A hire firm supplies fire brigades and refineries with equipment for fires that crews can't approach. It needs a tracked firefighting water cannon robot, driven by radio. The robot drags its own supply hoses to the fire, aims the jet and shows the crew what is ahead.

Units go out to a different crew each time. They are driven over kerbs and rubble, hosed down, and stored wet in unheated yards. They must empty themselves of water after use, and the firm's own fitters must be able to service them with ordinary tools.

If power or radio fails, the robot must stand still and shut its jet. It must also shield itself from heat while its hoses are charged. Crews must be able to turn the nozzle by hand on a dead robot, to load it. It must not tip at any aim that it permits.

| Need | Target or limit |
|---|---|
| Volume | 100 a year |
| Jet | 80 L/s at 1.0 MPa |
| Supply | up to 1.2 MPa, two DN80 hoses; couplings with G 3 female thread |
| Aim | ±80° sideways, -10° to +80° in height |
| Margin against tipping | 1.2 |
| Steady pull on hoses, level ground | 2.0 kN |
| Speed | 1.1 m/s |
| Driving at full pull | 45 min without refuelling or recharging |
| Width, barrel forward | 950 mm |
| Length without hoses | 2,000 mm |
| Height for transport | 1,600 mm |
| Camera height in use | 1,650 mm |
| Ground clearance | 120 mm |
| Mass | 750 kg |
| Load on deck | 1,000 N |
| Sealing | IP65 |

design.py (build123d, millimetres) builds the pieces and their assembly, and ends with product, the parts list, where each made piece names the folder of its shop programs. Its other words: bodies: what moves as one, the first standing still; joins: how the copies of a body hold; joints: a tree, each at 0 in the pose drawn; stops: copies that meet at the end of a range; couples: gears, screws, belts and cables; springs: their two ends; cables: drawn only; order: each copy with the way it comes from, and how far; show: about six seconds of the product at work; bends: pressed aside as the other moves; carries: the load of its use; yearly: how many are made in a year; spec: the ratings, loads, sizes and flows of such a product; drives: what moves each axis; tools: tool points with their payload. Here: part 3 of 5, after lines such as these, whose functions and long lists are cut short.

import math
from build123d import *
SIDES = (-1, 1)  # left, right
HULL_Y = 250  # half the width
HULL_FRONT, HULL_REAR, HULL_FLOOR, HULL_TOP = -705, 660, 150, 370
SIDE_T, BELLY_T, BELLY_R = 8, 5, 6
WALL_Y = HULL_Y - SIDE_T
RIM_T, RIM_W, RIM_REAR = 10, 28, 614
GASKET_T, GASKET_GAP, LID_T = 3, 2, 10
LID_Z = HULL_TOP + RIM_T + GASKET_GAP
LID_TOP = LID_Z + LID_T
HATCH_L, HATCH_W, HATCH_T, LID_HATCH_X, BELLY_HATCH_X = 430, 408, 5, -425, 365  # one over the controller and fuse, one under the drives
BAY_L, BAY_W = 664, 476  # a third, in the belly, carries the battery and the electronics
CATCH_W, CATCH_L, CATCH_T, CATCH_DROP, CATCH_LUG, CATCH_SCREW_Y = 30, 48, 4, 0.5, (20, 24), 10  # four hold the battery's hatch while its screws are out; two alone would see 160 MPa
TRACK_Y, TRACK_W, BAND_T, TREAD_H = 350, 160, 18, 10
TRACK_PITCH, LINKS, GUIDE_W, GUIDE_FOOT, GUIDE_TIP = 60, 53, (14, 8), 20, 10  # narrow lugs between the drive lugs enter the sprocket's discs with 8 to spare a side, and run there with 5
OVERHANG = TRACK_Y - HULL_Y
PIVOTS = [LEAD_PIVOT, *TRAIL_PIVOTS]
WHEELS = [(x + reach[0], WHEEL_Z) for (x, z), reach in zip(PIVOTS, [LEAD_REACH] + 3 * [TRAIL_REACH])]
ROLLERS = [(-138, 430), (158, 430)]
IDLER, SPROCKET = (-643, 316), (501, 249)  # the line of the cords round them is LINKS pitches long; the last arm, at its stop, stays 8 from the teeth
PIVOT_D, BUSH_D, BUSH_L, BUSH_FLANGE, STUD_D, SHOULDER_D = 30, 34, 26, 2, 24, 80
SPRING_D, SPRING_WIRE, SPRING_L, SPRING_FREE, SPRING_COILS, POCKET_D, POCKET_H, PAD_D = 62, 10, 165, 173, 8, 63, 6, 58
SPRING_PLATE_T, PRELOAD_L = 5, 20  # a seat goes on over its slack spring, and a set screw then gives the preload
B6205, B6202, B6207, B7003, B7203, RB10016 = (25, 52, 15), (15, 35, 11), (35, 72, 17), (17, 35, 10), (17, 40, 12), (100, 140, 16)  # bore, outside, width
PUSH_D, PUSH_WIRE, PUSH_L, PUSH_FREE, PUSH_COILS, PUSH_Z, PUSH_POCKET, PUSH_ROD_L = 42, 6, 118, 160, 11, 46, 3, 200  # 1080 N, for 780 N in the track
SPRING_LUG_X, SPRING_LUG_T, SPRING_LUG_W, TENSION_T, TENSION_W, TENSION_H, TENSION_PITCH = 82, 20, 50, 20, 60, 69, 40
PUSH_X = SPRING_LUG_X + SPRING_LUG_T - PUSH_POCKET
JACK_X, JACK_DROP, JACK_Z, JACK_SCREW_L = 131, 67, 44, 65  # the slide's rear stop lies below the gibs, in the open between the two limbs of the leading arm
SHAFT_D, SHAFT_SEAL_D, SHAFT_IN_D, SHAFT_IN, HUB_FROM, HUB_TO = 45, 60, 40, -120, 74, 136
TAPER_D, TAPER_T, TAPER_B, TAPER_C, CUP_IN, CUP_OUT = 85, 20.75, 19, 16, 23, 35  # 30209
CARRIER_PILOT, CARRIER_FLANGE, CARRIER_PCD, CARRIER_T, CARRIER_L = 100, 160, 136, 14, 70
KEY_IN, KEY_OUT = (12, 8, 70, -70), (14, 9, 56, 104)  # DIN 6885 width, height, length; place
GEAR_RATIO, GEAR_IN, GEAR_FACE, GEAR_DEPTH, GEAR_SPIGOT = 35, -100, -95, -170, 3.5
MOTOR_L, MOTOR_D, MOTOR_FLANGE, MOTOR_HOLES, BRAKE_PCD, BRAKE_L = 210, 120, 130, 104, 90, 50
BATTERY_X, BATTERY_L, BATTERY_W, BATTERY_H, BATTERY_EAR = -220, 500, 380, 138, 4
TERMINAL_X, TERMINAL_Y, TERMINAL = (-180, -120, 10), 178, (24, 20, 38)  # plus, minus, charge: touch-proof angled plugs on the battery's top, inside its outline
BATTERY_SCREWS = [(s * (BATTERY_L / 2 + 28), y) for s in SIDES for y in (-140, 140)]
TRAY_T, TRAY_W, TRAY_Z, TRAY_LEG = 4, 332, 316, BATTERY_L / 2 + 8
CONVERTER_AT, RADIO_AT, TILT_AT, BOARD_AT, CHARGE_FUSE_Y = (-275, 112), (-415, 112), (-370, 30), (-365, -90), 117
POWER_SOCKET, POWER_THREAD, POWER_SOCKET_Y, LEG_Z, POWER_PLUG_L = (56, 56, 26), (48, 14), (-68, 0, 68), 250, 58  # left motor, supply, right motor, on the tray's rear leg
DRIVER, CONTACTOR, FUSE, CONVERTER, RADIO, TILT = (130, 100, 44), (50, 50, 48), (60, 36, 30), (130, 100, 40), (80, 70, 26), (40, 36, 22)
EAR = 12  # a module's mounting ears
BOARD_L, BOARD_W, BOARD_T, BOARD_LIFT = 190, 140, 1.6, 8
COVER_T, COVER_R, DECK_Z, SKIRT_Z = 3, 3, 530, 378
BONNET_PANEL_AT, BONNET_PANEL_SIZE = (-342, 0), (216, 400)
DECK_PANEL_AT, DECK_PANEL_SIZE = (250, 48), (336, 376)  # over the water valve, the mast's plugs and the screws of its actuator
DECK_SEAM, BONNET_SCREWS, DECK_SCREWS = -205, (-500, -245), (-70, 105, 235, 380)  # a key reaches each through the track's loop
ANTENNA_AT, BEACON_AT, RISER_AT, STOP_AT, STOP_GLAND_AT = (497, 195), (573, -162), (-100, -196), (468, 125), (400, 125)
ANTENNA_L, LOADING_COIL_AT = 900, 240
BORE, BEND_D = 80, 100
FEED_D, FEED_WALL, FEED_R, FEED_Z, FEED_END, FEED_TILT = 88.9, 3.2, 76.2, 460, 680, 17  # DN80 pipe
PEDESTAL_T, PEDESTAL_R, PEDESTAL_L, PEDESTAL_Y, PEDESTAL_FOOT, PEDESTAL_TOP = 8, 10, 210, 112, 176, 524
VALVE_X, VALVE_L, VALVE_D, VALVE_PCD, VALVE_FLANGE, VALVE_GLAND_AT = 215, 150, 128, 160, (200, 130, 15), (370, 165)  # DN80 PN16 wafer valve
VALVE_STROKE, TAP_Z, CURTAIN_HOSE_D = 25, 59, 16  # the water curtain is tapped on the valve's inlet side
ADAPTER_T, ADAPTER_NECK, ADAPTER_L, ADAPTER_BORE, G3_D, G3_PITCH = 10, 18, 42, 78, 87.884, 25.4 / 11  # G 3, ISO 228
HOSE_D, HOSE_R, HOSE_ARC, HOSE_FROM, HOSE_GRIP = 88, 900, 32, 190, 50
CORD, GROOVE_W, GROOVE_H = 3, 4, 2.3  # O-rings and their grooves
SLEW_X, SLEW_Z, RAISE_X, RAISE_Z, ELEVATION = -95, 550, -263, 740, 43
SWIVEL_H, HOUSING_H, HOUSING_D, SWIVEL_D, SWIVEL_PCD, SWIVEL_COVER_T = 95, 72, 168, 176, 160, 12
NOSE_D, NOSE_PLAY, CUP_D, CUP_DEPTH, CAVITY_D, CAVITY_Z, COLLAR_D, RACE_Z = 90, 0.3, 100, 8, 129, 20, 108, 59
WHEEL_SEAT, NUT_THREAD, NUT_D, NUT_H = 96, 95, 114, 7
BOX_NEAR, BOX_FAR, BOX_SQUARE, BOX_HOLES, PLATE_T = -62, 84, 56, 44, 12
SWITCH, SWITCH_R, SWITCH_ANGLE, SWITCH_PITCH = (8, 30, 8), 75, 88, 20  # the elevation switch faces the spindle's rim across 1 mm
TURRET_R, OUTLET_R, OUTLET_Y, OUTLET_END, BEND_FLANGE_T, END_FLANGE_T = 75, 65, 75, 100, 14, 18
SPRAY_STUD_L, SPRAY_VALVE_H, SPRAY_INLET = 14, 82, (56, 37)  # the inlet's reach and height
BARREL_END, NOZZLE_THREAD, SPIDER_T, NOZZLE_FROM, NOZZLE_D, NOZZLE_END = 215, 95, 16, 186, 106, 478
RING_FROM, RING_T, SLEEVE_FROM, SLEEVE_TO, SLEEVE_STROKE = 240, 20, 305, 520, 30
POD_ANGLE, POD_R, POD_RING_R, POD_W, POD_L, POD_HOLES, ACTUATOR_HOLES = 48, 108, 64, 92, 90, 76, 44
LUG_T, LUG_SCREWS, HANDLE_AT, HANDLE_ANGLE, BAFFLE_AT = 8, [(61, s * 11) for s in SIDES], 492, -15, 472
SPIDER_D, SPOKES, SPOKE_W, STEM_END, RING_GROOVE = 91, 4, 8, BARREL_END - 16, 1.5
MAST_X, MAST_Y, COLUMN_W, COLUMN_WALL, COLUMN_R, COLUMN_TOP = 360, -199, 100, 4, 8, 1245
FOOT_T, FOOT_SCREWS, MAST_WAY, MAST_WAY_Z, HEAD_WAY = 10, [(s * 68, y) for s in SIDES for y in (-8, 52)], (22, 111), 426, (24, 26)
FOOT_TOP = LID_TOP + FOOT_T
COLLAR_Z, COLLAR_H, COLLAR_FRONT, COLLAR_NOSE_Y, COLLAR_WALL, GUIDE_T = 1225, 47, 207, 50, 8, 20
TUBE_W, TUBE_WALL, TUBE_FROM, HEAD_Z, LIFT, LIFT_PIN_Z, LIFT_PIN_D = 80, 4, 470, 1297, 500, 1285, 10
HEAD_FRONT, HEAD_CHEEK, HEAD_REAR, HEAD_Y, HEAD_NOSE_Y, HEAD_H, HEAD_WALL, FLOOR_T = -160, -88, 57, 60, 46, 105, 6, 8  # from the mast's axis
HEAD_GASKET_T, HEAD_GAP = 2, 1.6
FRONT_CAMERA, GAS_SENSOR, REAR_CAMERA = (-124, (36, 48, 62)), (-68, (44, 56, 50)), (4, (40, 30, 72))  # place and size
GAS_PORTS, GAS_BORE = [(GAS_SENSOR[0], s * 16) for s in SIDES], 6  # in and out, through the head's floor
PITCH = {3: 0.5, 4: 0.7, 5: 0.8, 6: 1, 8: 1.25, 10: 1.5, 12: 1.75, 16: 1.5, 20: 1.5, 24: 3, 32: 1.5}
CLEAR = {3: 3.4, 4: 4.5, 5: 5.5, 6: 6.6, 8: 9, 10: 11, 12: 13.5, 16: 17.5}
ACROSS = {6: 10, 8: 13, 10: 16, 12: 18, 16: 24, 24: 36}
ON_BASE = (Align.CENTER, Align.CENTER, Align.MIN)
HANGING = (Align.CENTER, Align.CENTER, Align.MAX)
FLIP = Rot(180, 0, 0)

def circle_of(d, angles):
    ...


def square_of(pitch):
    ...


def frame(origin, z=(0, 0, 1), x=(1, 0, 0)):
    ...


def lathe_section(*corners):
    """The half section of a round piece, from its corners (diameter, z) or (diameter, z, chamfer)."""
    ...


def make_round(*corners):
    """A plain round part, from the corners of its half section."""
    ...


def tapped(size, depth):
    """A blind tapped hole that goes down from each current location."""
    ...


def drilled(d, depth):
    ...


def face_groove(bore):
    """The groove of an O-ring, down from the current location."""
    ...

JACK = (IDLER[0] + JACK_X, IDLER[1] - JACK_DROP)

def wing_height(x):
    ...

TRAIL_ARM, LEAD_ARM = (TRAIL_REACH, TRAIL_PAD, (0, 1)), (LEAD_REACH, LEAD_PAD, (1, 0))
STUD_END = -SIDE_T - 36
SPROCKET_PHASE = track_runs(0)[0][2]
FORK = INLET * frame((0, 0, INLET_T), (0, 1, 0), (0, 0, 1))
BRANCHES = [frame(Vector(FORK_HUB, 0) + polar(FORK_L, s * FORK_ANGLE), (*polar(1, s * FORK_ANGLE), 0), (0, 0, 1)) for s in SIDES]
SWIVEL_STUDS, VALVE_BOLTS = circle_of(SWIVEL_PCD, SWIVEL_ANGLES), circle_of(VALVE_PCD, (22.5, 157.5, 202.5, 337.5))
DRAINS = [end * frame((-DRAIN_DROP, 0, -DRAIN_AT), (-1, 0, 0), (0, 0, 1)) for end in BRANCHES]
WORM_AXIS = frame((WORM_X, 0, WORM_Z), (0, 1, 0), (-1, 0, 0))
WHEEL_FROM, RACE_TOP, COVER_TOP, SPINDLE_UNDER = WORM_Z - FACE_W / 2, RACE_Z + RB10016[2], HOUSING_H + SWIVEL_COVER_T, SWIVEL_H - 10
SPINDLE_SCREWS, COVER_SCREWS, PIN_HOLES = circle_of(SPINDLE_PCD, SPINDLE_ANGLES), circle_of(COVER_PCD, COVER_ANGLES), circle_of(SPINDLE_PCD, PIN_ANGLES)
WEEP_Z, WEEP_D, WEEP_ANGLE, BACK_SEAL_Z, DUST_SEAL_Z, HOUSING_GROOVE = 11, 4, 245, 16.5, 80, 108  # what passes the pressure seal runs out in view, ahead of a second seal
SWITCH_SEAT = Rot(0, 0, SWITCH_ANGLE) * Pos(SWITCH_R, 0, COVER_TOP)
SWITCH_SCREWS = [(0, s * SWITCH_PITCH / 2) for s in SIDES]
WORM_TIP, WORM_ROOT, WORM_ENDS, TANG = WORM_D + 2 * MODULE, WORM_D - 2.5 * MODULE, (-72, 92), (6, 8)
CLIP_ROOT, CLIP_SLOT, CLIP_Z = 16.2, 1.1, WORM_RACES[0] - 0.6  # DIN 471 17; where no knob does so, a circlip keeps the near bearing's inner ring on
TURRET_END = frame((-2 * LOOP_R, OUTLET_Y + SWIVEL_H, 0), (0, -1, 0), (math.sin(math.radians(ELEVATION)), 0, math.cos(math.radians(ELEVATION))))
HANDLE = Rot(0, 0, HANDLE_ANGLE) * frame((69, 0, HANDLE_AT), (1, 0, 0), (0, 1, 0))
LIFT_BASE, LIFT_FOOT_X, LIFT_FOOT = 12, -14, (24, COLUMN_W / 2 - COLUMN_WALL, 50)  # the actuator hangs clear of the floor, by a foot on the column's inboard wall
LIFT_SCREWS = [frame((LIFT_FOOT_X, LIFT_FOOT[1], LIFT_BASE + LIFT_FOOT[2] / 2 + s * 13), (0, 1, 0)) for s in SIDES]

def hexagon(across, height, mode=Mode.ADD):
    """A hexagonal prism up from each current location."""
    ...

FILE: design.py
def make_nyloc(size):
    """ISO 7040 nut with a nylon insert."""
    height, across = {8: 6.8, 12: 10.8, 16: 14.8, 24: 21.5}[size], ACROSS[size]
    with BuildPart() as nut:
        hexagon(across, height)
        revolve(lathe_section((0, height), (0.94 * across, height), (0.8 * across, height + 0.3 * size), (0, height + 0.3 * size)), Axis.Z)
        Hole(size / 2)
    return nut.part


def make_stud(size, length):
    return make_round((0, 0), (size, 0, size / 10), (size, -length, size / 10), (0, -length))


def make_ring(bore, outside, width):
    return make_round((bore, 0), (outside, 0), (outside, width), (bore, width))


def race_split(bearing):
    return bearing[0] + (0.5 if bearing == RB10016 else 0.32) * (bearing[1] - bearing[0])


def make_inner_ring(bearing):
    bore, _, width = bearing
    return make_round((bore, 0, 0.6), (race_split(bearing), 0), (race_split(bearing), width), (bore, width, 0.6))


def make_outer_ring(bearing):
    _, outside, width = bearing
    return make_round((race_split(bearing) + 0.2, 0), (outside, 0, 0.6), (outside, width, 0.6), (race_split(bearing) + 0.2, width))


def make_taper_cup():
    return make_round((69.2, 0), (TAPER_D, 0, 1.5), (TAPER_D, TAPER_C), (77.7, TAPER_C))


def make_taper_cone():
    low = TAPER_T - TAPER_B
    return make_round((SHAFT_D, low), (70, low), (77.6, TAPER_C), (60, TAPER_C + 1), (60, TAPER_T), (SHAFT_D, TAPER_T, 1.5))


def make_shaft_seal():
    return make_round((SHAFT_SEAL_D, 8), (SHAFT_SEAL_D, 7), (63, 5.5), (SHAFT_SEAL_D, 2.5), (64, 0), (66, 5.5), (81, 5.5), (81, 0), (TAPER_D, 0, 0.6), (TAPER_D, 8))


def make_lock_nut():  # KM9
    with BuildPart() as nut:
        revolve(lathe_section((SHAFT_D, 0), (56, 0), (65, 3), (65, 10), (SHAFT_D, 10)), Axis.Z)
        with PolarLocations(65 / 2, 4):
            Box(5, 6, 20, mode=Mode.SUBTRACT)
    return nut.part


def make_o_ring(bore, cord=CORD):
    with BuildPart() as ring:
        Torus((bore + cord) / 2, cord / 2)
    return ring.part


def make_pressure_seal():  # its lips face the water
    return make_round((NOSE_D, CUP_DEPTH), (NOSE_D, 4), (NOSE_D - 0.8, 2.2), (NOSE_D + 2, 1), (NOSE_D + 4, 5), (CUP_D - 4, 5), (CUP_D - 2, 1), (CUP_D + 0.8, 2.2), (CUP_D, 4), (CUP_D, CUP_DEPTH))


def make_grease_nipple():  # DIN 71412 A
    with BuildPart() as nipple:
        hexagon(7, 3)
        revolve(lathe_section((0, -5.5), (6, -5.5, 0.6), (6, 3), (4.9, 4.4), (4.9, 5.8), (6.5, 6.8), (6.5, 7.9), (3.2, 10.5), (0, 10.5)), Axis.Z)
    return nipple.part


def make_dowel(d, length):  # ISO 8734
    return make_round((0, 0), (0.9 * d, 0), (d, d / 5), (d, length, d / 20), (0, length))


VALVE_BORE, VALVE_ROOM, VALVE_SEAT, DISC_D, DISC_Z, STEM_D, PISTON_D, PISTON_FROM = FEED_D - 2 * FEED_WALL, 116, 40, 90, 16, 24, 76, -27
VALVE_NECK, VALVE_PILOTS = 95, (90, 80, 140)
VALVE_TAP, VALVE_DRAIN = frame((-66, 0, TAP_Z), (-1, 0, 0), (0, 0, 1)), frame((-58, 8 - VALVE_ROOM / 2, -10), (-1, 0, 0), (0, 0, 1))  # ahead of the seat; at the lowest point behind it


def make_valve_body():  # the water runs down z, through the seat and round the piston's housing; the cage, the spring and the pilots' lines are left out
    half, top = VALVE_L / 2, PISTON_FROM + 6 + VALVE_STROKE
    with BuildPart() as body:
        Cylinder(VALVE_D / 2, VALVE_L)
        Box(VALVE_NECK, 36, 100, align=(Align.MIN, Align.CENTER, Align.CENTER))
        with Locations((VALVE_NECK + VALVE_PILOTS[0] / 2, 0)):
            Box(*VALVE_PILOTS)
        with Locations(VALVE_TAP, VALVE_DRAIN):
            Cylinder(24 / 2, 50, align=HANGING)
            drilled(16, 50)
        revolve(lathe_section((0, -half), (VALVE_BORE, -half), (VALVE_BORE, -66), (VALVE_ROOM, -40), (VALVE_ROOM, VALVE_SEAT + 2), (96, VALVE_SEAT + 2), (96, VALVE_SEAT + 5), (104, VALVE_SEAT + 5),
                              (104, VALVE_SEAT + 10), (VALVE_BORE, VALVE_SEAT + 10), (VALVE_BORE, half), (0, half)), Axis.Z, mode=Mode.SUBTRACT)
        revolve(lathe_section((0, -47), (36, -45), (DISC_D, PISTON_FROM), (DISC_D, top + 5), (STEM_D + 0.1, top + 5), (STEM_D + 0.1, top), (PISTON_D + 0.1, top), (PISTON_D + 0.1, PISTON_FROM), (0, PISTON_FROM)), Axis.Z)
        with Locations((0, 0, -12)):
            with PolarLocations((DISC_D + VALVE_ROOM) / 4, 3, start_angle=90):
                Box(18, 6, 26)
        with Locations(*[frame((0, 0, s * half), (0, 0, s)) for s in SIDES]):
            face_groove(HOUSING_GROOVE)
    return body.part


def make_valve_liner():  # the seat
    return make_round((VALVE_BORE, VALVE_SEAT), (96, VALVE_SEAT), (96, VALVE_SEAT + 5), (104, VALVE_SEAT + 5), (104, VALVE_SEAT + 10), (VALVE_BORE, VALVE_SEAT + 10))


def make_valve_disc():
    return make_round((0, PISTON_FROM), (PISTON_D, PISTON_FROM), (PISTON_D, PISTON_FROM + 6), (STEM_D, PISTON_FROM + 6), (STEM_D, DISC_Z - 6), (DISC_D, DISC_Z - 6), (DISC_D, DISC_Z), (0, DISC_Z))


TAP_L = 44


def make_curtain_tap():  # with the ferrule that is crimped on its hose
    with BuildPart() as tap:
        hexagon(22, 8)
        add(make_fitting(16, 12, (15, 0), (15, 14), (20, 14), (20, TAP_L, 1), (0, TAP_L)))
        with Locations((0, 0, TAP_L - 2)):
            drilled(9, TAP_L + 10)
    return tap.part


def make_spray_valve():  # its hose comes in from the side
    with BuildPart() as valve:
        add(make_fitting(20, SPRAY_STUD_L, (26, 0), (26, 10), (46, 18), (46, SPRAY_VALVE_H - 26), (26, SPRAY_VALVE_H - 18), (26, SPRAY_VALVE_H), (0, SPRAY_VALVE_H)))
        with Locations(frame((0, 0, SPRAY_INLET[1]), (1, 0, 0), (0, 1, 0))):
            Cylinder(20 / 2, SPRAY_INLET[0], align=ON_BASE)
    return valve.part


def make_grommet(bore, hole, wall):
    return make_round((bore, 2.5, 1), (hole + 4, 2.5, 1), (hole + 4, 0), (hole, 0), (hole, -wall), (hole + 4, -wall), (hole + 4, -wall - 2.5, 1), (bore, -wall - 2.5, 1))


def make_elevation_switch():
    with BuildPart() as switch:
        Box(*SWITCH, align=ON_BASE)
        with Locations(*SWITCH_SCREWS):
            Hole(CLEAR[3] / 2)
    return switch.part


def make_e_clip():  # DIN 6799 8
    with BuildPart() as clip:
        add(make_ring(8, 16, 1))
        Box(10, 6.5, 2, align=(Align.MIN, Align.CENTER, Align.CENTER), mode=Mode.SUBTRACT)
    return clip.part


def make_circlip():  # DIN 471 17 x 1
    inner, width, lug, gap, ear = CLIP_ROOT / 2, 2.3, 3.8, 3.3, 3.4
    with BuildPart() as clip:
        with BuildSketch() as flat:
            with Locations((0, 0.2 * width)):
                Circle(inner + 0.8 * width)
            Rectangle(gap + 2 * ear, 2 * inner, align=(Align.CENTER, Align.MAX))
            Circle(inner + lug, mode=Mode.INTERSECT)
            Circle(inner, mode=Mode.SUBTRACT)
            Rectangle(gap, 2 * inner, align=(Align.CENTER, Align.MAX), mode=Mode.SUBTRACT)
            fillet(flat.vertices(), 0.3)
            with Locations(*[(s * (gap + ear) / 2, -9.6) for s in SIDES]):
                Circle(1.7 / 2, mode=Mode.SUBTRACT)
        extrude(amount=1)
    return clip.part


GEAR_INPUT = frame((GEAR_FACE, 0, GEAR_IN), (-1, 0, 0), (0, 0, 1))  # the motor's flange, in the drive's coordinates
BRAKE_SCREWS = circle_of(BRAKE_PCD, (0, 120, 240))


def make_gearbox_case():
    with BuildPart() as case:
        with Locations((GEAR_FACE, 0, -SIDE_T)):
            Box(174, 150, -GEAR_DEPTH - SIDE_T, align=(Align.MIN, Align.CENTER, Align.MAX))
        fillet(case.edges().filter_by(Axis.Z).group_by(Axis.X)[-1], 40)
        with Locations((0, 0, -SIDE_T)):
            Cylinder(CARRIER_PILOT / 2, GEAR_SPIGOT, align=ON_BASE)  # it shares the wall's hole with the carrier's pilot
        revolve(lathe_section((0, 0), (72, 0), (72, -16), (56.1, -16), (56.1, -50), (128, -50), (128, -128), (56.1, -128), (56.1, GEAR_DEPTH), (0, GEAR_DEPTH)), Axis.Z, mode=Mode.SUBTRACT)
        with Locations(*[(x, y, -SIDE_T) for x, y in circle_of(CARRIER_PCD, range(0, 360, 60))]):
            tapped(10, 22)
        with Locations(GEAR_INPUT):
            drilled(34.1, 40)
            drilled(80, 4)
            with Locations((0, 0, -11.95)):
                drilled(46.1, 12.1)  # the pinion's bearing
            with Locations(*square_of(MOTOR_HOLES)):
                tapped(8, 16)
    return case.part


def make_gearbox_output():  # its own bearings locate it
    with BuildPart() as wheel:
        revolve(lathe_section((SHAFT_IN_D, -18), (56, -18), (56, -50.05), (64, -50.05), (64, -64), (124, -64), (124, -82), (64, -82), (64, -127.95), (56, -127.95),
                              (56, GEAR_DEPTH), (SHAFT_IN_D, GEAR_DEPTH)), Axis.Z)
        Box(SHAFT_IN_D / 2 + 3.3, KEY_IN[0], -GEAR_DEPTH, align=(Align.MIN, Align.CENTER, Align.MAX), mode=Mode.SUBTRACT)
    return wheel.part

def make_gearbox_input():
    with BuildPart() as pinion:
        revolve(lathe_section((19, -6), (34, -6), (34, -12), (46, -12), (46, -24), (34, -24), (34, -60), (0, -60), (0, -42), (19, -42)), Axis.Z)
        Box(12.3, 6, 42, align=(Align.MIN, Align.CENTER, Align.MAX), mode=Mode.SUBTRACT)
    return pinion.part


def make_motor_stator():
    with BuildPart() as case:
        with BuildSketch():
            RectangleRounded(MOTOR_FLANGE, MOTOR_FLANGE, 12)
        extrude(amount=12)
        Cylinder(MOTOR_D / 2, MOTOR_L, align=ON_BASE)
        Cylinder(79.9 / 2, 3, align=HANGING)
        revolve(lathe_section((0, -3), (19.1, -3), (19.1, 30), (67, 30), (67, MOTOR_L - 40), (19.1, MOTOR_L - 40), (19.1, MOTOR_L), (0, MOTOR_L)), Axis.Z, mode=Mode.SUBTRACT)
        with Locations(*square_of(MOTOR_HOLES)):
            Hole(CLEAR[8] / 2)
        with Locations(*[(x, y, MOTOR_L) for x, y in BRAKE_SCREWS]):
            tapped(5, 12)
    return case.part


def make_motor_rotor():
    with BuildPart() as rotor:
        revolve(lathe_section((0, -40), (19, -40, 1), (19, 30.1), (65, 30.1), (65, MOTOR_L - 40.1), (19, MOTOR_L - 40.1), (19, MOTOR_L + 30, 1), (0, MOTOR_L + 30)), Axis.Z)
        with Locations((10, 0, -23), (10, 0, MOTOR_L + 17)):
            Box(4, 6, 18)  # keys
    return rotor.part


def make_brake_body():
    with BuildPart() as body:
        revolve(lathe_section((31, 0), (103, 0), (103, BRAKE_L, 1), (31, BRAKE_L), (31, 14), (80, 14), (80, 7), (31, 7)), Axis.Z)
        with Locations(*BRAKE_SCREWS):
            Hole(5.3 / 2)
    return body.part


def make_brake_disc():
    with BuildPart() as disc:
        revolve(lathe_section((19, 7.05), (79, 7.05), (79, 13.95), (30.9, 13.95), (30.9, 27), (19, 27)), Axis.Z)
        Box(12.3, 6, 30, align=(Align.MIN, Align.CENTER, Align.MIN), mode=Mode.SUBTRACT)
    return disc.part


def make_gear_motor_case(brake=0):  # a brake makes it so much longer
    with BuildPart() as case:
        with BuildSketch():
            RectangleRounded(BOX_SQUARE, BOX_SQUARE, 4)
        extrude(amount=6)
        revolve(lathe_section((12.1, -2), (27.9, -2), (27.9, 0), (52, 0), (52, 60), (50, 60), (50, 63), (54, 63), (54, 175 + brake, 3), (0, 175 + brake), (0, 20), (18, 20), (18, 12), (12.1, 12)), Axis.Z)
        revolve(lathe_section((0, -2), (12.1, -2), (12.1, 12), (0, 12)), Axis.Z, mode=Mode.SUBTRACT)
        with Locations(*square_of(BOX_HOLES)):
            Hole(CLEAR[4] / 2)
    return case.part


def make_gear_motor_shaft():
    with BuildPart() as shaft:
        revolve(lathe_section((0, -11), (12, -11), (12, 12.1), (17.8, 12.1), (17.8, 19.9), (0, 19.9)), Axis.Z)
        with Locations(*[(0, s * (TANG[0] / 2 + 3), -3) for s in SIDES]):
            Box(14, 6, 8, align=HANGING, mode=Mode.SUBTRACT)  # two flats make the tang
    return shaft.part


def make_nozzle_actuator():
    with BuildPart() as case:
        with BuildSketch():
            RectangleRounded(40, 60, 14)
        extrude(amount=-66)
        drilled(12.1, 8)
        with Locations((0, 0, -8)):
            drilled(18, SLEEVE_STROKE + 12)
        with Locations(*[(0, s * ACTUATOR_HOLES / 2) for s in SIDES]):
            tapped(4, 12)
    return case.part


def make_nozzle_rod():
    shoulder = SLEEVE_FROM - LUG_T - RING_FROM
    return make_round((0, -20), (17.9, -20), (17.9, -8), (12, -8), (12, shoulder), (8, shoulder), (8, shoulder + 18, 1), (0, shoulder + 18))


PISTON_Z = 160  # above the mast foot


def make_lift_actuator():
    with BuildPart() as case:
        revolve(lathe_section((0, LIFT_BASE), (44, LIFT_BASE), (44, 150), (38, 156), (38, 705), (20.1, 705), (20.1, PISTON_Z + LIFT + 30), (30, PISTON_Z + LIFT + 30), (30, PISTON_Z), (0, PISTON_Z)), Axis.Z)
        with Locations((LIFT_FOOT_X, LIFT_FOOT[1] / 2, LIFT_BASE)):
            Box(*LIFT_FOOT, align=ON_BASE)
        with Locations(*LIFT_SCREWS):
            tapped(6, 14)
    return case.part


def make_lift_rod():
    pin = LIFT_PIN_Z - FOOT_TOP
    with BuildPart() as rod:
        revolve(lathe_section((0, PISTON_Z), (29.9, PISTON_Z), (29.9, PISTON_Z + 30), (20, PISTON_Z + 30), (20, pin + 10, 2), (0, pin + 10)), Axis.Z)
        with Locations(frame((0, 0, pin), (0, 1, 0))):
            Hole((LIFT_PIN_D + 0.1) / 2, depth=20)
    return rod.part


def make_battery():
    with BuildPart() as pack:
        Box(BATTERY_L, BATTERY_W, BATTERY_H, align=ON_BASE)
        fillet(pack.edges().filter_by(Axis.Z), 8)
        Box(BATTERY_L + 90, BATTERY_W - 20, BATTERY_EAR, align=ON_BASE)
        with Locations(*[(x - BATTERY_X, TERMINAL_Y, BATTERY_H) for x in TERMINAL_X]):
            Box(*TERMINAL, align=ON_BASE)
        with Locations(*BATTERY_SCREWS):
            Hole(CLEAR[8] / 2)
    return pack.part


def make_module(size, fins=0):
    """A cased unit with a mounting ear at each end."""
    with BuildPart() as module:
        Box(*size, align=ON_BASE)
        Box(size[0] + 2 * EAR, 20, 3, align=ON_BASE)
        with Locations(*[(s * (size[0] + EAR) / 2, 0) for s in SIDES]):
            Hole(CLEAR[4] / 2)
        if fins:
            with Locations((0, 0, size[2])):
                with GridLocations(0, size[1] / (fins + 1), 1, fins):
                    Box(size[0], 6, 10, align=HANGING, mode=Mode.SUBTRACT)
    return module.part


def make_power_socket():
    with BuildPart() as socket:
        add(make_module(POWER_SOCKET))
        with Locations((0, 0, POWER_SOCKET[2])):
            Cylinder(POWER_THREAD[0] / 2, POWER_THREAD[1], align=ON_BASE)
    return socket.part


def make_power_plug():  # z = 0 is the mouth of its coupling ring
    d, deep = POWER_THREAD[0], POWER_THREAD[1] - 1
    return make_round((d, 0), (54, 0, 1), (54, 22, 1), (46, 22), (46, POWER_PLUG_L, 2), (0, POWER_PLUG_L), (0, deep), (d, deep))


TNC_D, TNC_PITCH, TNC_L, TNC_PLUG_L = 11.1, 25.4 / 28, 10, 28  # 7/16-28 UNEF
RADIO_JACKS = [frame((-20, RADIO[1] / 2, RADIO[2] / 2), (0, 1, 0)), frame((-RADIO[0] / 2, -22, RADIO[2] / 2), (-1, 0, 0), (0, 1, 0))]


def make_radio():
    with BuildPart() as radio:
        add(make_module(RADIO))
        with Locations(*RADIO_JACKS):
            Cylinder(TNC_D / 2, TNC_L, align=ON_BASE)
    return radio.part


def make_antenna_plug():  # z = 0 is the end of the jack
    return make_round((TNC_D, -7), (15, -7, 0.5), (15, 8, 0.5), (8, 8), (8, TNC_PLUG_L - TNC_L), (0, TNC_PLUG_L - TNC_L), (0, 0), (TNC_D, 0))


def make_gas_detector():  # its pump draws through one port in its base and blows out through the other
    size, pitch = GAS_SENSOR[1], GAS_PORTS[1][1] - GAS_PORTS[0][1]
    with BuildPart() as detector:
        add(Rot(0, 0, 90) * make_module((size[1], size[0], size[2])))
        with Locations(*[Pos(0, y) * FLIP for _, y in GAS_PORTS]):
            drilled(GAS_BORE, 24)
            add(make_ring(14, 19.4, -1.5), mode=Mode.SUBTRACT)
        with Locations((0, 0, 24)):
            Box(16, pitch + 12, 12, mode=Mode.SUBTRACT)  # the sensors' chamber
    return detector.part


def make_gas_filter():  # its membrane is left out
    with BuildPart() as filter_body:
        add(make_plug(12, FLOOR_T, 17, 10))
        Hole(GAS_BORE / 2)
    return filter_body.part


def make_camera(size, way, lenses, height, d, reach):
    with BuildPart() as camera:
        add(Rot(0, 0, 90) * make_module((size[1], size[0], size[2])))
        with Locations(*[frame((way * size[0] / 2, y, height), (way, 0, 0), (0, 1, 0)) for y in lenses]):
            Cylinder(d / 2, reach, align=ON_BASE)
    return camera.part


def make_fitting(thread, depth, *head):
    """A panel fitting: its head stands on z = 0, its threaded body goes through the panel."""
    return make_round((0, -depth), (thread, -depth), (thread, 0), *head)


def make_isolator():
    with BuildPart() as switch:
        add(make_fitting(32, 50, (70, 0), (70, 8, 3), (44, 8), (44, 16), (0, 16)))
        with Locations((0, 0, 16)):
            Box(12, 56, 14, align=ON_BASE)
    return switch.part


def make_display():
    with BuildPart() as display:
        with BuildSketch():
            RectangleRounded(110, 34, 5)
        extrude(amount=6)
        Cylinder(16 / 2, 16, align=HANGING)
    return display.part


def make_tow_eye():  # DIN 580 M16
    with BuildPart() as eye:
        revolve(lathe_section((0, -27), (16, -27, 1), (16, 0), (35, 0), (35, 7), (24, 13), (0, 13)), Axis.Z)
        with Locations(Pos(0, 0, 30.5) * Rot(0, 90, 0)):
            Torus(24.5, 7)
    return eye.part


def make_gland(size=16):
    across, neck, cap, height, bore = {12: (15, 12, 16.7, 22, 6), 16: (19, 15.2, 21.2, 25, 8)}[size]
    with BuildPart() as gland:
        hexagon(across, 3.5)
        revolve(lathe_section((0, -8), (size, -8), (size, 1), (neck, 1), (neck, 5.5), (cap, 5.5), (cap, height - 6), (neck, height), (0, height)), Axis.Z)
        Hole(bore / 2)
    return gland.part


def make_plug(size, depth, across, height):
    """A screwed plug, vent or filter with a hexagon head."""
    with BuildPart() as plug:
        hexagon(across, height)
        Cylinder(size / 2, depth, align=HANGING)
    return plug.part


M12_SOCKET_H, M12_PLUG_L = 8, 24


def make_mast_socket():  # M12, IEC 61076-2-101
    with BuildPart() as socket:
        hexagon(19, 4)
        add(make_fitting(16, 14, (15, 0), (15, M12_SOCKET_H), (0, M12_SOCKET_H)))
        with Locations((0, 0, M12_SOCKET_H)):
            drilled(12, 8)
    return socket.part


def make_mast_plug():  # its cable leaves toward -y
    height = MAST_WAY_Z - LID_TOP - M12_SOCKET_H
    with BuildPart() as plug:
        add(make_fitting(12, 6, (15, 0), (15, 12), (13, 12), (13, height + 6.5, 1), (0, height + 6.5)))
        with Locations(frame((0, 0, height), (0, -1, 0))):
            Cylinder(11 / 2, M12_PLUG_L, align=ON_BASE)
    return plug.part


def make_drain_valve():
    with BuildPart() as valve:
        hexagon(22, 8)
        add(make_fitting(16, 12, (18, 0), (18, 14, 1), (0, 14)))
    return valve.part


def make_antenna():
    foot = wing_height(ANTENNA_AT[0]) - LID_TOP + 8
    coil = foot + LOADING_COIL_AT
    return make_fitting(16, 14, (20, 0), (20, foot), (40, foot), (42, foot + 22), (34, foot + 40), (22, foot + 52), (20, foot + 86), (5, foot + 90),
                        (5, coil), (14, coil + 8), (14, coil + 52), (4, coil + 60), (3, foot + ANTENNA_L), (0, foot + ANTENNA_L))


RISER_H = 250


def make_riser():
    return make_round((24, -LID_T), (32, -LID_T), (32, 0), (36, 0), (36, 8), (32, 8), (32, RISER_H - 16), (37, RISER_H - 16), (37, RISER_H, 3), (24, RISER_H, 2))


def make_gauge():
    with BuildPart() as gauge:
        add(make_fitting(20, 14, (25, 0), (25, 12), (27, 12), (27, 40), (14, 40), (14, 50), (0, 50)))
        with Locations(frame((0, 0, 76), (1, 0, 0), (0, 1, 0))):
            Cylinder(63 / 2, 28)
    return gauge.part


COUPLING_SEAT = ADAPTER_L + 2.4  # its flat gasket is 3 thick


def make_coupling_body():
    return make_round((G3_D, ADAPTER_NECK + 2), (100, ADAPTER_NECK + 2, 1), (100, 38), (116, 46), (116, 58), (122, 58), (122, 104, 3), (96, 104), (96, 70), (ADAPTER_BORE, 70), (ADAPTER_BORE, COUPLING_SEAT), (G3_D, COUPLING_SEAT))


def make_hose():  # only the first half metre of each
    with BuildPart() as hose:
        with BuildSketch():
            Circle(HOSE_D / 2)
            Circle(BORE / 2, mode=Mode.SUBTRACT)
        revolve(axis=Axis((HOSE_R, 0, 0), (0, 1, 0)), revolution_arc=HOSE_ARC)
        add(Pos(0, 0, -HOSE_GRIP) * make_ring(BORE, HOSE_D, HOSE_GRIP))
    return hose.part


# ---------------------------------------------------------------- places

def outward(side, at, y=TRACK_Y):
    """On an axle at (x, z): z points away from the hull and x to the rear."""
    return frame((at[0], side * y, at[1]), (0, side, 0))


def upright(side, at, y=HULL_Y):
    """The same, with y up on both sides."""
    return frame((at[0], side * y, at[1]), (0, side, 0), (-side, 0, 0))


def in_profile(y, at=(0, 0)):
    return frame((at[0], y, at[1]), (0, -1, 0))


def up(z):
    return Pos(0, 0, z)


def twin(centres, z):
    """The outer and the inner place of each twin."""
    return [centre * turn * up(z) for centre in centres for turn in (Pos(), FLIP)]


def in_wall(points):
    """Screws that go out through the hull's sides."""
    return [outward(s, p, WALL_Y) * FLIP for s in SIDES for p in points]


def spread(places, points, z=0):
    return [place * Pos(x, y, z) for place in places for x, y in points]


ARM_AT = [outward(s, p) for s in SIDES for p in PIVOTS]
AXLE_AT = [upright(s, p) for s in SIDES for p in PIVOTS]
WHEEL_AT = [outward(s, w) for s in SIDES for w in WHEELS]
ROLLER_AT = [outward(s, r) for s in SIDES for r in ROLLERS]
IDLER_AT = [outward(s, IDLER) for s in SIDES]
SLIDE_AT = [outward(s, IDLER, HULL_Y) for s in SIDES]
SPRING_AT = [frame((p[0] + pad[0], s * TRACK_Y, p[1] + pad[1]), (way[0], 0, way[1]), (way[1], 0, -way[0])) for s in SIDES for p, (_, pad, way) in zip(PIVOTS, [LEAD_ARM] + 3 * [TRAIL_ARM])]
PRELOAD_AT = [spring * up(SPRING_L + SPRING_PLATE_T + PRELOAD_L) for spring in SPRING_AT]
PUSH_AT = [slide * frame((PUSH_X, 0, PUSH_Z), (1, 0, 0), (0, 1, 0)) for slide in SLIDE_AT]
LUG_AT = [frame((IDLER[0] + SPRING_LUG_X + SPRING_LUG_T / 2, s * HULL_Y, IDLER[1]), (-s, 0, 0), (0, 0, 1)) for s in SIDES]
JACK_AT = [outward(s, JACK, HULL_Y) for s in SIDES]
DRIVE_AT = [outward(s, SPROCKET, HULL_Y) for s in SIDES]
SHAFT_AT = [drive * Rot(0, 0, -s * SPROCKET_PHASE) for s, drive in zip(SIDES, DRIVE_AT)]
SPROCKET_AT = [shaft * up(OVERHANG) for shaft in SHAFT_AT]
MOTOR_AT = [drive * GEAR_INPUT for drive in DRIVE_AT]
TAPER_AT = [drive * place for drive in DRIVE_AT for place in (up(CUP_OUT), up(CUP_IN) * FLIP)]
HATCH_AT = [Pos(LID_HATCH_X, 0, LID_TOP), Pos(BELLY_HATCH_X, 0, HULL_FLOOR) * FLIP]
BAY = Pos(BATTERY_X, 0, HULL_FLOOR) * FLIP
CATCH_AT = [frame((BATTERY_X + k * (BAY_L - RIM_W) / 5, s * HULL_Y, HULL_FLOOR - GASKET_GAP - HATCH_T - CATCH_DROP), x=(s, 0, 0)) for s in SIDES for k in SIDES]  # midway between the hatch's screws
VALVE = frame((VALVE_X, 0, FEED_Z), (1, 0, 0), (0, 1, 0))
PANEL_AT = [Pos(*at, DECK_Z) for at in (BONNET_PANEL_AT, DECK_PANEL_AT)]
SKIRT_AT = [outward(s, (x, LID_Z + LID_T / 2), HULL_Y) for row in (DECK_SCREWS, BONNET_SCREWS) for s in SIDES for x in row]
PEDESTAL = Pos(SLEW_X, 0, 0)
TURRET = Pos(SLEW_X, 0, RAISE_Z)
SWIVEL_AT = [Pos(SLEW_X, 0, SLEW_Z), TURRET * TURRET_END]
WORM_AT = [swivel * WORM_AXIS for swivel in SWIVEL_AT]
KNOB, ELEVATION_SWITCH = WORM_AT[0] * up(BOX_NEAR - 1) * FLIP, SWIVEL_AT[1] * SWITCH_SEAT
JET = Vector(-math.cos(math.radians(ELEVATION)), 0, math.sin(math.radians(ELEVATION)))
OUTLET = frame((RAISE_X, 0, RAISE_Z), JET.cross(Vector(0, 1, 0)), JET)
BARREL = frame((RAISE_X, 0, RAISE_Z), JET, OUTLET.z_axis.direction)
NOZZLE = BARREL * Rot(0, 0, POD_ANGLE)
POD = NOZZLE * Pos(POD_R, 0, RING_FROM)
COUPLING_AT = [FORK * branch for branch in BRANCHES]
HOSE_AT = [frame((c * up(HOSE_FROM)).position, c.z_axis.direction, (c.x_axis.direction * -1 + c.y_axis.direction * s * 4)) for s, c in zip((-1, 1), COUPLING_AT)]
MAST = Pos(MAST_X, MAST_Y, 0)
HEAD = MAST * up(HEAD_Z + FLOOR_T)
SHELL = HEAD * up(HEAD_GAP)
BOARD = Pos(*BOARD_AT, TRAY_Z + BOARD_LIFT)
ANTENNA_PLUGS = [Pos(*RADIO_AT, TRAY_Z) * jack * up(TNC_L) for jack in RADIO_JACKS]
DRAIN_VALVES = [FORK * drain for drain in DRAINS] + [VALVE * VALVE_DRAIN]
WIPER = MAST * up(COLLAR_Z + COLLAR_H)
LIFT_PIN = MAST * frame((0, 0, LIFT_PIN_Z), (0, -1, 0))

# ---------------------------------------------------------------- pieces, bodies and order of assembly

YELLOW, DARK, PALE, GREY, BLACK = "#f4d414 paint", "#3c3d40 paint", "#dccfb0 paint", "#b4b6b6 paint", "#141418 paint"
ANODISED = "#16161a anodised aluminium"
S235, C45, INOX, ALU, CAST_ALU = "mild steel S235", "steel C45", "stainless steel 304", "aluminium 6061-T6", "aluminium A356"
SIDE_NAMES = ("left", "right")


def n(name, *numbers):
    return [f"{name}-{k}" for k in numbers]


def all_of(name, count, first=1):
    return n(name, *range(first, first + count))


def pair(name, k):
    """The outer and inner copy of the k-th twin."""
    return n(name, 2 * k - 1, 2 * k)


def thread(male, d, pitch, start, end, at=Pos()):
    return {"male": male, "d": d, "pitch": pitch, "from": list((at * up(start)).position), "to": list((at * up(end)).position)}


def holes(size, depth, places):
    return [thread(False, size, PITCH[size], 0, -depth, at) for at in places]


def water(start, end, bore, **more):
    return {"of": "water", "bar": 12, "in": list(start.position), "out": list(end.position), "bore": bore, **more}


def made(material, finish, names, **more):
    return {name: {"folder": name.lower().replace(" ", "_"), "material": material, "finish": finish, **more} for name in names.split(", ")}


def unit(what, finish, material, grams, *threads, **more):
    return {"bought": what, "finish": finish, "material": material, "grams": grams, **({"threads": list(threads)} if threads else {}), **more}


def fitting(what, finish, grams, d, depth, material=INOX):
    return unit(what, finish, material, grams, thread(True, d, 1.5, 0, -depth))


def standard(what, names, **more):
    return {name: {"bought": what, **more} for name in names.split(", ")}


def o_ring(size, cord=CORD, rubber="EPDM"):
    return {"bought": f"ORING {size}x{cord}", "material": f"rubber {rubber}", "finish": "black rubber"}


def bearing(name, what, outer, inner):
    """The two rings of a bought bearing, with their grams."""
    return {name: unit(what, "ground steel", RACE, outer), f"{name} ring": unit(what, "ground steel", RACE, inner)}


GEARBOX = "right-angle bevel gearbox 35:1, hollow shaft 40, 600 N m"
DRIVE_MOTOR = "brushless motor 48 V 2200 W, 3000 rpm, 7 N m, with Hall sensors and encoder"
BRAKE = "spring-applied holding brake 12 N m, 24 V 25 W, bore 19"
GEAR_MOTOR = "planetary gear motor 52 mm IP67, 24 V 70 W, 100 rpm, 5 N m, with absolute multi-turn encoder"
BRAKED_MOTOR = f"{GEAR_MOTOR} and spring-applied brake that holds 1.5 N m at the output"
NOZZLE_ACTUATOR = "electric linear actuator IP67, 24 V 15 W, 800 N, 5 mm/s, stroke 30, self-locking, with end switches and position sensor"
LIFT_ACTUATOR = "tubular linear actuator IP67 with side foot, 24 V 40 W, 500 N, 20 mm/s, stroke 500, self-locking, with end switches and position sensor"
COUPLING = "DN80 quick hose coupling: socket with G 3 female thread, check flap and release collar"
WATER_VALVE = ("axial wafer pressure-reducing and shut-off valve DN80 PN16, Kv 250, anti-cavitation cage for a drop of 9 bar, worked by the water through pilots of 5 and 10 bar "
               "and two solenoids 24 V 4 W, IP67; it trims in 0.2 s, opens and shuts in 4 s, and its spring shuts it when dry or without power")
HOSE = "DN80 fire hose, 1.6 MPa, with its plug"
BEACON = "LED beacon 24 V 3 W, red, M16 stem"
SPRAY = "solenoid valve 24 V 10 W, IP67, open without power, with hose inlet, M20 x 1.5 stud and water curtain spray head, 40 L/min"
POWER_CONNECTOR = "circular power connector, shell 36, four 200 A and twelve signal contacts, screw coupling, a different key for each pair"
TAPER = "taper roller bearing 30209, 45 x 85 x 20.75"
RACE = "bearing steel 100Cr6"

PIECES = {
    **made(S235, DARK, "Belly, Rim, Floor bar, Lid, Hatch frame, Hatch, Battery frame, Battery hatch, Guide post, Stern frame, Catch lug"),
    **made("structural steel S355", DARK, "Hull side"),
    **made("foam", "black rubber", "Lid gasket, Hatch gasket, Battery gasket"),
    **made("silicone", "black rubber", "Head gasket"),
    **made("rubber NBR", "black rubber", "Wiper"),
    **made(S235, "zinc steel", "Tray, Tension block, Jack block, End washer, Wheel spacer, Roller spacer, Idler spacer, Spring plate, Spring lug"),
    **made("structural steel S355", "zinc steel", "Idler slide, Hatch catch"),
    **made(S235, YELLOW, "Bonnet, Bonnet side, Deck, Deck side, Left wing, Right wing, Cowl, Shroud, Pedestal, Bonnet panel, Deck panel"),
    **made("ductile iron", PALE, "Leading arm, Trailing arm"),
    **made("alloy steel 42CrMo4", "nickel", "Pivot axle"),
    **made(C45, "nickel", "Idler axle, Wheel axle, Roller axle"),
    **made(S235, PALE, "Pivot cap, Road wheel, Roller, Idler, Roller post"),
    **made(ALU, PALE, "Hub cap, Roller cap, Spring seat, Bow seat"),
    **made(S235, DARK, "Post spacer, Bearing carrier"),
    **made("rubber NR", "black rubber", "Tyre, Roller tyre"),
    **made("spring steel", BLACK, "Spring, Idler spring"),
    **made(C45, "#7d776e paint", "Sprocket disc, Sprocket hub"),
    **made("alloy steel 42CrMo4", "zinc steel", "Sprocket shaft"),
    **made("alloy steel 42CrMo4", "blackened steel", "Worm"),
    **made("FR4", "green plastic", "Controller board"),
    **made(INOX, YELLOW, "Monitor flange, Pipe stay, Pipe collar"),
    **made(INOX, BLACK, "Feed pipe, Feed spool, Valve flange, Inlet flange, Inlet adapter"),
    **made(CAST_ALU, BLACK, "Inlet fork"),
    **made(CAST_ALU, YELLOW, "Turret bend, Outlet bend"),
    **made(ALU, YELLOW, "Swivel housing, Swivel cover, Motor plate, Pod ring, Pod"),
    **made(INOX, "stainless steel", "Spindle, Spindle nut, Spider, Baffle stem, Baffle, Sleeve handle, Sleeve lug, Lift pin, Wiper frame"),
    **made("phosphor bronze", "bronze", "Slide gib"),
    **made(ALU, ANODISED, "Barrel, Nozzle body, Sleeve, Hand knob"),
    **made(S235, "#77797c paint", "Mast foot, Column"),
    **made(ALU, ANODISED, "Lift tube, Head floor"),
    **made(ALU, GREY, "Mast collar, Bezel"),
    **made(CAST_ALU, GREY, "Head"),
    **made("acetal (POM)", "black plastic", "Top guide, Slider"),

    **standard("ISO7380 M8x20", "Lid screw, Belly screw, Disc screw"), **standard("ISO7380 M8x16", "Hatch screw"), **standard("ISO7380 M5x12", "Deck screw"), **standard("ISO7380 M5x8", "Panel screw"),
    **standard("ISO7380 M4x12", "Collar screw"), **standard("ISO7380 M4x10", "Wiper screw"), **standard("ISO7380 M4x6", "Shroud screw"), **standard("ISO7380 M3x6", "Board screw"),
    **standard("ISO10642 M10x25", "Pivot screw", finish="zinc steel"), **standard("ISO10642 M10x45", "Hub screw", finish="zinc steel"), **standard("ISO10642 M8x40", "Roller screw", finish="zinc steel"),
    **standard("ISO10642 M12x35", "Slide screw"), **standard("ISO10642 M6x16", "Catch screw", finish="zinc steel"), **standard("ISO4026 M12x20", "Preload screw"), **standard(f"ROD M12x{PUSH_ROD_L}", "Spring rod"),
    **standard("ISO4762 M6x16", "Actuator screw"), **standard("ISO4762 M3x16", "Switch screw"), **standard("ISO10642 M4x8", "Slider screw"), **standard("ISO10642 M4x30", "Bezel screw"),
    **standard("ISO4762 M10x30", "Seat screw"), **standard("ISO4762 M10x110", "Post screw"), **standard("ISO4762 M10x40", "Carrier screw"), **standard("ISO4762 M10x16", "Stay screw"),
    **standard("ISO4762 M10x20", "Pedestal screw, Foot screw"), **standard("ISO4762 M8x25", "Motor screw"), **standard("ISO4762 M8x20", "Battery screw, Gib screw, Spindle screw"),
    **standard("ISO4762 M8x120", "Slew screw"), **standard("ISO4762 M8x100", "Elevation screw"), **standard("ISO4762 M8x30", "Fork screw"),
    **standard("DIN6799 8", "Lift pin clip"), **standard("ISO4762 M6x20", "Barrel screw, Coupling bolt"), **standard("ISO4762 M5x20", "Cover screw, Head screw"), **standard("ISO4762 M5x60", "Brake screw"),
    **standard("ISO4762 M5x16", "Lug screw"), **standard("ISO4762 M4x10", "Sensor screw"), **standard("ISO4762 M4x8", "Module screw"),
    **standard("ISO4762 M4x25", "Gear motor screw"), **standard("ISO4762 M4x30", "Pod screw"), **standard("ISO4026 M5x8", "Knob screw"), **standard("ISO4026 M6x12", "Ring screw"),
    **standard(f"ISO4017 M12x{JACK_SCREW_L}", "Tension screw"), **standard("ISO4017 M12x25", "Shaft bolt"), **standard("ISO4017 M16x200", "Valve bolt"), **standard("ISO4032 M16", "Valve nut"),
    **standard("ISO7040 M24", "Axle nut"), **standard("ISO4032 M12", "Tension nut"), **standard("ISO7040 M12", "Spring nut"), **standard("ISO7040 M16", "Eye nut"),
    **standard("ISO7040 M12", "Stem nut", material=INOX, finish="stainless steel"), **standard("ISO7040 M8", "Rod nut"), **standard("ISO7089 M10", "Pedestal washer"),
    "Stop dowel": unit("hardened dowel pin 12 m6 x 60, steel, ISO 8734", "ground steel", "hardened steel, 60 HRC", 53), **standard("GLAND M16", "Lid gland, Pod gland"), **standard("GLAND M12", "Head gland"),
    "Stop pin": unit("dowel pin 8 m6 x 14, martensitic stainless steel, ISO 8734", "ground steel", "stainless steel 420", 5),
    **bearing("Wheel bearing", "sealed ball bearing 6205-2RS, 25 x 52 x 15", 90, 40), **bearing("Roller bearing", "sealed ball bearing 6202-2RS, 15 x 35 x 11", 31, 14),
    **bearing("Idler bearing", "sealed ball bearing 6207-2RS, 35 x 72 x 17", 200, 90),
    **bearing("Worm bearing", "sealed angular contact ball bearing 7003 AC-2RS, 17 x 35 x 10", 26, 14), **bearing("Motor end bearing", "sealed angular contact ball bearing 7203 B-2RS, 17 x 40 x 12", 44, 21),
    "Worm circlip": unit("shaft circlip DIN 471 17 x 1, stainless", "stainless steel", "stainless steel 420", 0.8),
    "Worm shim": unit("shim ring DIN 988, 30 x 40, chosen from 0.1 to 1 to take the play out of the worm's bearings", "steel", "spring steel", 2),
    **bearing("Swivel bearing", "sealed crossed roller bearing RB 10016 UU, 100 x 140 x 16, C0 48.6 kN", 450, 380),  # water and recoil make 14 kN of it at the most
    "Bearing shim": unit("shim ring 126 x 140, chosen from 0.5 to 0.7 in steps of 0.02 to nip the crossed roller bearing's outer ring by 0.03 to 0.05", "steel", "spring steel", 12),
    "Worm wheel": unit("throated worm wheel, module 2, 60 teeth, single start, right hand, bored 96 H7 with keyway 6", "bronze", "phosphor bronze", 950),
    "Pressure seal": unit("rotary U-cup seal 90 x 100 x 7, water-resistant polyurethane, 25 bar", "#1f5f9a rubber", "rubber PU", 9),
    "Back seal": o_ring(85, rubber="NBR"), "Dust seal": o_ring(103, rubber="NBR"), "Bush seal": o_ring(42, 2.5, "NBR"),
    "Housing seal": o_ring(109), "Valve seal": o_ring(109), "Gas seal": o_ring(14, 2, "FKM"), "Flange seal": o_ring(91), "Barrel seal": o_ring(93), "Sleeve seal": o_ring(101), "Bezel seal": o_ring(60, 2),
    "Coupling gasket": unit("flat gasket for G 3, 78 x 87 x 3", "black rubber", "rubber EPDM", 4),
    "Grease nipple": unit("straight cone-head grease nipple DIN 71412, M6 x 1", "zinc steel", S235, 3, thread(True, 6, 1, 0, -5.5)),
    "Taper cup": unit(TAPER, "ground steel", RACE, 158), "Taper cone": unit(TAPER, "ground steel", RACE, 322),
    "Axle washer": unit("large washer ISO 7093 M24, 26 x 72 x 5", "zinc steel", S235, 139),  # it keeps the stop dowels in
    "Eye washer": unit("large washer ISO 7093 M16, 17 x 50 x 3", "zinc steel", S235, 41),
    "Cover shim": unit("shim washer 5.3 x 10, chosen from 0.5 to 2.5 to suit the welded cover", "stainless steel", INOX, 0.7),
    "Gasket spacer": unit("washer DIN 1441, 9 x 16 x 2", "zinc steel", S235, 2),
    "Arm bush": unit("flanged plain bush 30 x 34 x 26, flange 42", "bronze", "sintered bronze", 45),
    "Shaft seal": unit("rotary shaft seal 60 x 85 x 8, type AS, nbr", "black rubber", "rubber NBR", 45),
    "Shaft nut": unit("self-locking shaft nut KM9, M45 x 1.5", "blackened steel", C45, 120, thread(False, SHAFT_D, 1.5, 0, 10)),
    "Gearbox key": unit("parallel key DIN6885 A 12 x 8 x 70", "steel", C45, 51), "Hub key": unit("parallel key DIN6885 A 14 x 9 x 56", "steel", C45, 52), "Wheel key": unit("parallel key DIN6885 A 6 x 6 x 25", "steel", C45, 7),
    "Track": unit(f"steel-corded rubber track {TRACK_W} x {TRACK_PITCH} x {LINKS} with guide lugs, flame-retardant, antistatic", "#26252a rubber", "rubber CR", 19300),
    "Gearbox": unit(GEARBOX, "grey paint", CAST_ALU, 9000, *holes(10, 22, spread([up(-SIDE_T)], circle_of(CARRIER_PCD, range(0, 360, 60)))), *holes(8, 16, spread([GEAR_INPUT], square_of(MOTOR_HOLES)))),
    "Gearbox output": unit(GEARBOX, "steel", "case-hardening steel 16MnCr5", 3000), "Gearbox input": unit(GEARBOX, "steel", "case-hardening steel 16MnCr5", 400),
    "Drive motor": unit(DRIVE_MOTOR, "black paint", ALU, 7500, *holes(5, 12, spread([up(MOTOR_L)], BRAKE_SCREWS))), "Drive rotor": unit(DRIVE_MOTOR, "steel", C45, 3400),
    "Brake": unit(BRAKE, "zinc steel", S235, 1790), "Brake disc": unit(BRAKE, "black plastic", S235, 144),
    "Battery": unit("lithium iron phosphate battery pack 48 V 100 Ah, with protection board, thermistors and touch-proof terminals, in a flameproof steel case", "#2b4d7a paint", S235, 46000),
    "Traction driver": unit("brushless motor driver 48 V, 60 A, 110 A peak, CAN", ANODISED, ALU, 900),
    "Contactor": unit("DC contactor 200 A, coil 24 V 4 W, with precharge", "black plastic", "PBT-GF30 V0", 400), "Main fuse": unit("fuse 160 A 80 V in a covered holder", "black plastic", "PBT-GF30 V0", 120),
    "Charge fuse": unit("fuse 25 A 80 V with blocking diode, in a covered holder", "black plastic", "PBT-GF30 V0", 110), "Tilt sensor": unit("inertial sensor 24 V 1 W, CAN, for tilt in two axes and acceleration in three", "aluminium", ALU, 70),
    "Converter": unit("DC-DC converter 48 V to 24 V, 480 W, fused", "aluminium", ALU, 800), "Radio": unit("data and video radio 24 V 8 W", "aluminium", ALU, 220, *(thread(True, TNC_D, TNC_PITCH, 2, TNC_L, jack) for jack in RADIO_JACKS)),
    "Antenna plug": unit("TNC cable plug, 50 ohm", "nickel", "brass C360", 14, thread(False, TNC_D, TNC_PITCH, -7, 0)),
    "Power socket": unit(f"touch-proof box socket of a {POWER_CONNECTOR}", "black plastic", "PBT-GF30 V0", 220, thread(True, POWER_THREAD[0], 1.5, POWER_SOCKET[2], POWER_SOCKET[2] + POWER_THREAD[1])),
    "Power plug": unit(f"cable plug of a {POWER_CONNECTOR}", "#e8701c plastic", "PBT-GF30 V0", 240, thread(False, POWER_THREAD[0], 1.5, 0, POWER_THREAD[1] - 1)),
    "Board standoff": unit("standoff M3 x 8, male and female", "brass", "brass C360", 1.5, thread(True, 3, 0.5, 0, -5), thread(False, 3, 0.5, BOARD_LIFT, 2)),
    "Isolator": fitting("battery isolator switch 200 A, IP67, M32", "#55565a plastic", 260, 32, 50, "PA6-GF30 V0"), "Charging socket": fitting("charging socket 48 V 20 A, IP67, with cap, M32", "#8b8d90 paint", 140, 32, 28),
    "Start button": fitting("push button 22 mm, IP67", "stainless steel", 40, 22, 36), "Key switch": fitting("key switch 22 mm, IP67", "stainless steel", 60, 22, 36),
    "Data socket": fitting("data socket 22 mm, IP67, with cap", "#8b8d90 paint", 40, 22, 24), "Lamp": fitting("LED work lamp 24 V 10 W, IP67, M22 stem", "chrome", 200, 22, 20, ALU),
    "Obstacle sensor": fitting("ultrasonic distance sensor 24 V 1 W, 3 m, M22", "black plastic", 70, 22, 40), "Battery display": fitting("battery gauge display 24 V 1 W, IP67, M16 stem", "#a9abad plastic", 60, 16, 16, "PC"),
    "Stop button": fitting("emergency stop button 22 mm, 40 mm head, twist release, 2 NC", "red plastic", 60, 22, 47, "PA6"),
    "Large panel nut": unit("hex lock nut M32x1.5", "nickel", "brass C360", 14, thread(False, 32, 1.5, 0, 5)), "Panel nut": unit("hex lock nut M22x1.5", "nickel", "brass C360", 8, thread(False, 22, 1.5, 0, 4)),
    "Display nut": unit("hex lock nut M16x1.5", "nickel", "brass C360", 4, thread(False, 16, 1.5, 0, 4)),
    "Tow eye": unit("eye bolt DIN 580 M16, 7 kN", "zinc steel", C45, 280, thread(True, 16, 2, 0, -27)),
    "Breather": fitting("membrane breather and relief vent M16 x 1.5, IP67", "stainless steel", 25, 16, 9), "Bilge plug": fitting("screw plug M16 x 1.5 with bonded seal", "stainless steel", 30, 16, BELLY_T),
    "Gas filter": fitting("gas filter with water-repellent membrane, M12 x 1.5, IP67", "stainless steel", 15, 12, FLOOR_T),
    "Column grommet": unit("rubber grommet, bore 24, for a hole of 30 in a wall of 4", "black rubber", "rubber EPDM", 5),
    "Deck grommet": unit("rubber grommet, bore 19, for a hole of 25 in a wall of 3", "black rubber", "rubber EPDM", 4),
    "Antenna": fitting("whip antenna on a sprung bulkhead base, M16", "#17171a plastic", 300, 16, 14),
    "Beacon": fitting(BEACON, "stainless steel", 180, 16, 14), "Beacon lens": unit(BEACON, "#e0281e plastic", "PC", 20),
    "Mast socket": unit("M12 panel socket, 8 contacts, IP67, front mount M16 x 1.5", "nickel", "brass C360", 22, thread(True, 16, 1.5, 0, -14), thread(False, 12, 1, M12_SOCKET_H, M12_SOCKET_H - 8)),
    "Mast plug": unit("M12 angled cable plug, 8 contacts, IP67", "black plastic", "TPU", 18, thread(True, 12, 1, 0, -6)),
    "Cable riser": fitting("conduit nipple 32 x 250 with multiple cable gland, M32", BLACK, 600, 32, LID_T),
    "Feed elbow": unit("welding elbow 88.9 x 3.2, short radius, 90 degrees", BLACK, INOX, 820),
    "Valve": unit(WATER_VALVE, "grey paint", "ductile iron", 9500, *(thread(False, 16, 1.5, 0, -12, port) for port in (VALVE_TAP, VALVE_DRAIN))),
    "Valve liner": unit(WATER_VALVE, "black rubber", "rubber EPDM", 29), "Valve disc": unit(WATER_VALVE, "stainless steel", INOX, 620),
    "Curtain tap": fitting("hose tail M16 x 1.5 with crimped ferrule, for a DN10 hose of 25 bar", "stainless steel", 70, 16, 12),
    "Elevation switch": unit("inductive proximity switch 8 x 8 x 30, 24 V, 200 mA, normally open, 2 mm, IP67", "nickel", "brass C360", 12),
    "Coupling": unit(COUPLING, BLACK, ALU, 700, thread(False, G3_D, G3_PITCH, ADAPTER_NECK + 2, COUPLING_SEAT)), "Coupling ring": unit(COUPLING, "aluminium", ALU, 50),
    "Coupling collar": unit(COUPLING, "#d0202c paint", ALU, 300),
    "Hose tail": unit(HOSE, "#2a2a2e paint", ALU, 700, prop=True), "Hose": unit(HOSE, "#f4f1ea plastic", "rubber EPDM", 400, prop=True),

    "Gear motor": unit(GEAR_MOTOR, BLACK, S235, 1500), "Gear motor shaft": unit(GEAR_MOTOR, "steel", C45, 40),
    "Elevation motor": unit(BRAKED_MOTOR, BLACK, S235, 1700), "Elevation motor shaft": unit(BRAKED_MOTOR, "steel", C45, 40),
    "Spray valve": fitting(SPRAY, "stainless steel", 480, 20, SPRAY_STUD_L), "Spray head": unit(SPRAY, BLACK, ALU, 600),
    "Drain valve": fitting("automatic drain valve M16 x 1.5, shuts above 0.3 bar", "brass", 45, 16, 12, "brass CW617N"),
    "Pressure gauge": fitting("pressure gauge 63 mm, 2.5 MPa, with transmitter 24 V, 4 to 20 mA, IP67, M20 x 1.5", "stainless steel", 300, 20, 14),
    "Nozzle actuator": unit(NOZZLE_ACTUATOR, "black plastic", ALU, 320, *holes(4, 12, [Pos(0, s * ACTUATOR_HOLES / 2) for s in SIDES])),
    "Nozzle rod": unit(NOZZLE_ACTUATOR, "stainless steel", INOX, 80, thread(True, 8, 1.25, SLEEVE_FROM - LUG_T - RING_FROM, SLEEVE_FROM - LUG_T - RING_FROM + 18)),
    "Lift actuator": unit(LIFT_ACTUATOR, "aluminium", ALU, 1700, *holes(6, 14, LIFT_SCREWS)), "Lift rod": unit(LIFT_ACTUATOR, "stainless steel", INOX, 700),
    "Front camera": unit("colour and thermal camera 24 V 4 W, IP67", "black plastic", ALU, 180), "Rear camera": unit("colour camera with infrared light 24 V 3 W, IP67", "black plastic", ALU, 120),
    "Gas detector": unit("six-gas detector 24 V 2 W, IP65, with pump", "blue plastic", "ABS", 150),
    "Rear window": unit("toughened glass disc 58 x 4, tinted", "#101216 glass", "glass", 26), "Front window": unit("toughened glass disc 30 x 3", "#101216 glass", "glass", 6),
    "Thermal window": unit("germanium window 30 x 3, hard coated", "#101216 glass", "germanium", 11),
}
PLANNED_THREADS = {
    "Barrel": [thread(True, NOZZLE_THREAD, 1.5, NOZZLE_FROM + 14, BARREL_END)], "Nozzle body": [thread(False, NOZZLE_THREAD, 1.5, NOZZLE_FROM + 11, BARREL_END)],
    "Baffle stem": [thread(True, 12, 1.75, BAFFLE_AT + 4, BAFFLE_AT + 20), thread(True, 12, 1.75, STEM_END, BARREL_END + SPIDER_T - 4)], "Baffle": [thread(False, 12, 1.75, BAFFLE_AT, BAFFLE_AT + 20)],
    "Pedestal": holes(8, PEDESTAL_T, spread([up(PEDESTAL_TOP)], SWIVEL_STUDS)), "Turret bend": holes(8, END_FLANGE_T - 1, spread([TURRET_END], SWIVEL_STUDS)),
    "Sleeve handle": [thread(True, 6, 1, -2, -9)], "Sleeve": holes(6, 10, [HANDLE]),
    "Pivot axle": [thread(True, STUD_D, PITCH[STUD_D], -SIDE_T - 2, STUD_END)], "Inlet adapter": [thread(True, G3_D, G3_PITCH, ADAPTER_NECK + 5, ADAPTER_L)],
    "Spindle": [thread(True, NUT_THREAD, 1.5, WHEEL_FROM - NUT_H, WHEEL_FROM), *holes(8, SWIVEL_H - SPINDLE_UNDER, spread([up(SWIVEL_H)], SPINDLE_SCREWS))], "Spindle nut": [thread(False, NUT_THREAD, 1.5, 0, NUT_H)],
}
for piece, planned in PLANNED_THREADS.items():
    PIECES[piece]["threads"] = planned

BODIES, JOINS, JOINTS, STOPS, COUPLES, SPRINGS, BENDS, DRIVES, ORDER = {"frame": ["Belly-1"]}, [], [], [], [], [], [], [], []
DOWN, UP = Vector(0, 0, -1), Vector(0, 0, 1)


def hinge(name, on, at, members, axis=None, **more):
    BODIES[name] = members
    JOINTS.append({"name": name, "type": "hinge", "on": on, "moves": name, "at": list(at.position), "axis": list(axis or at.z_axis.direction), **more})
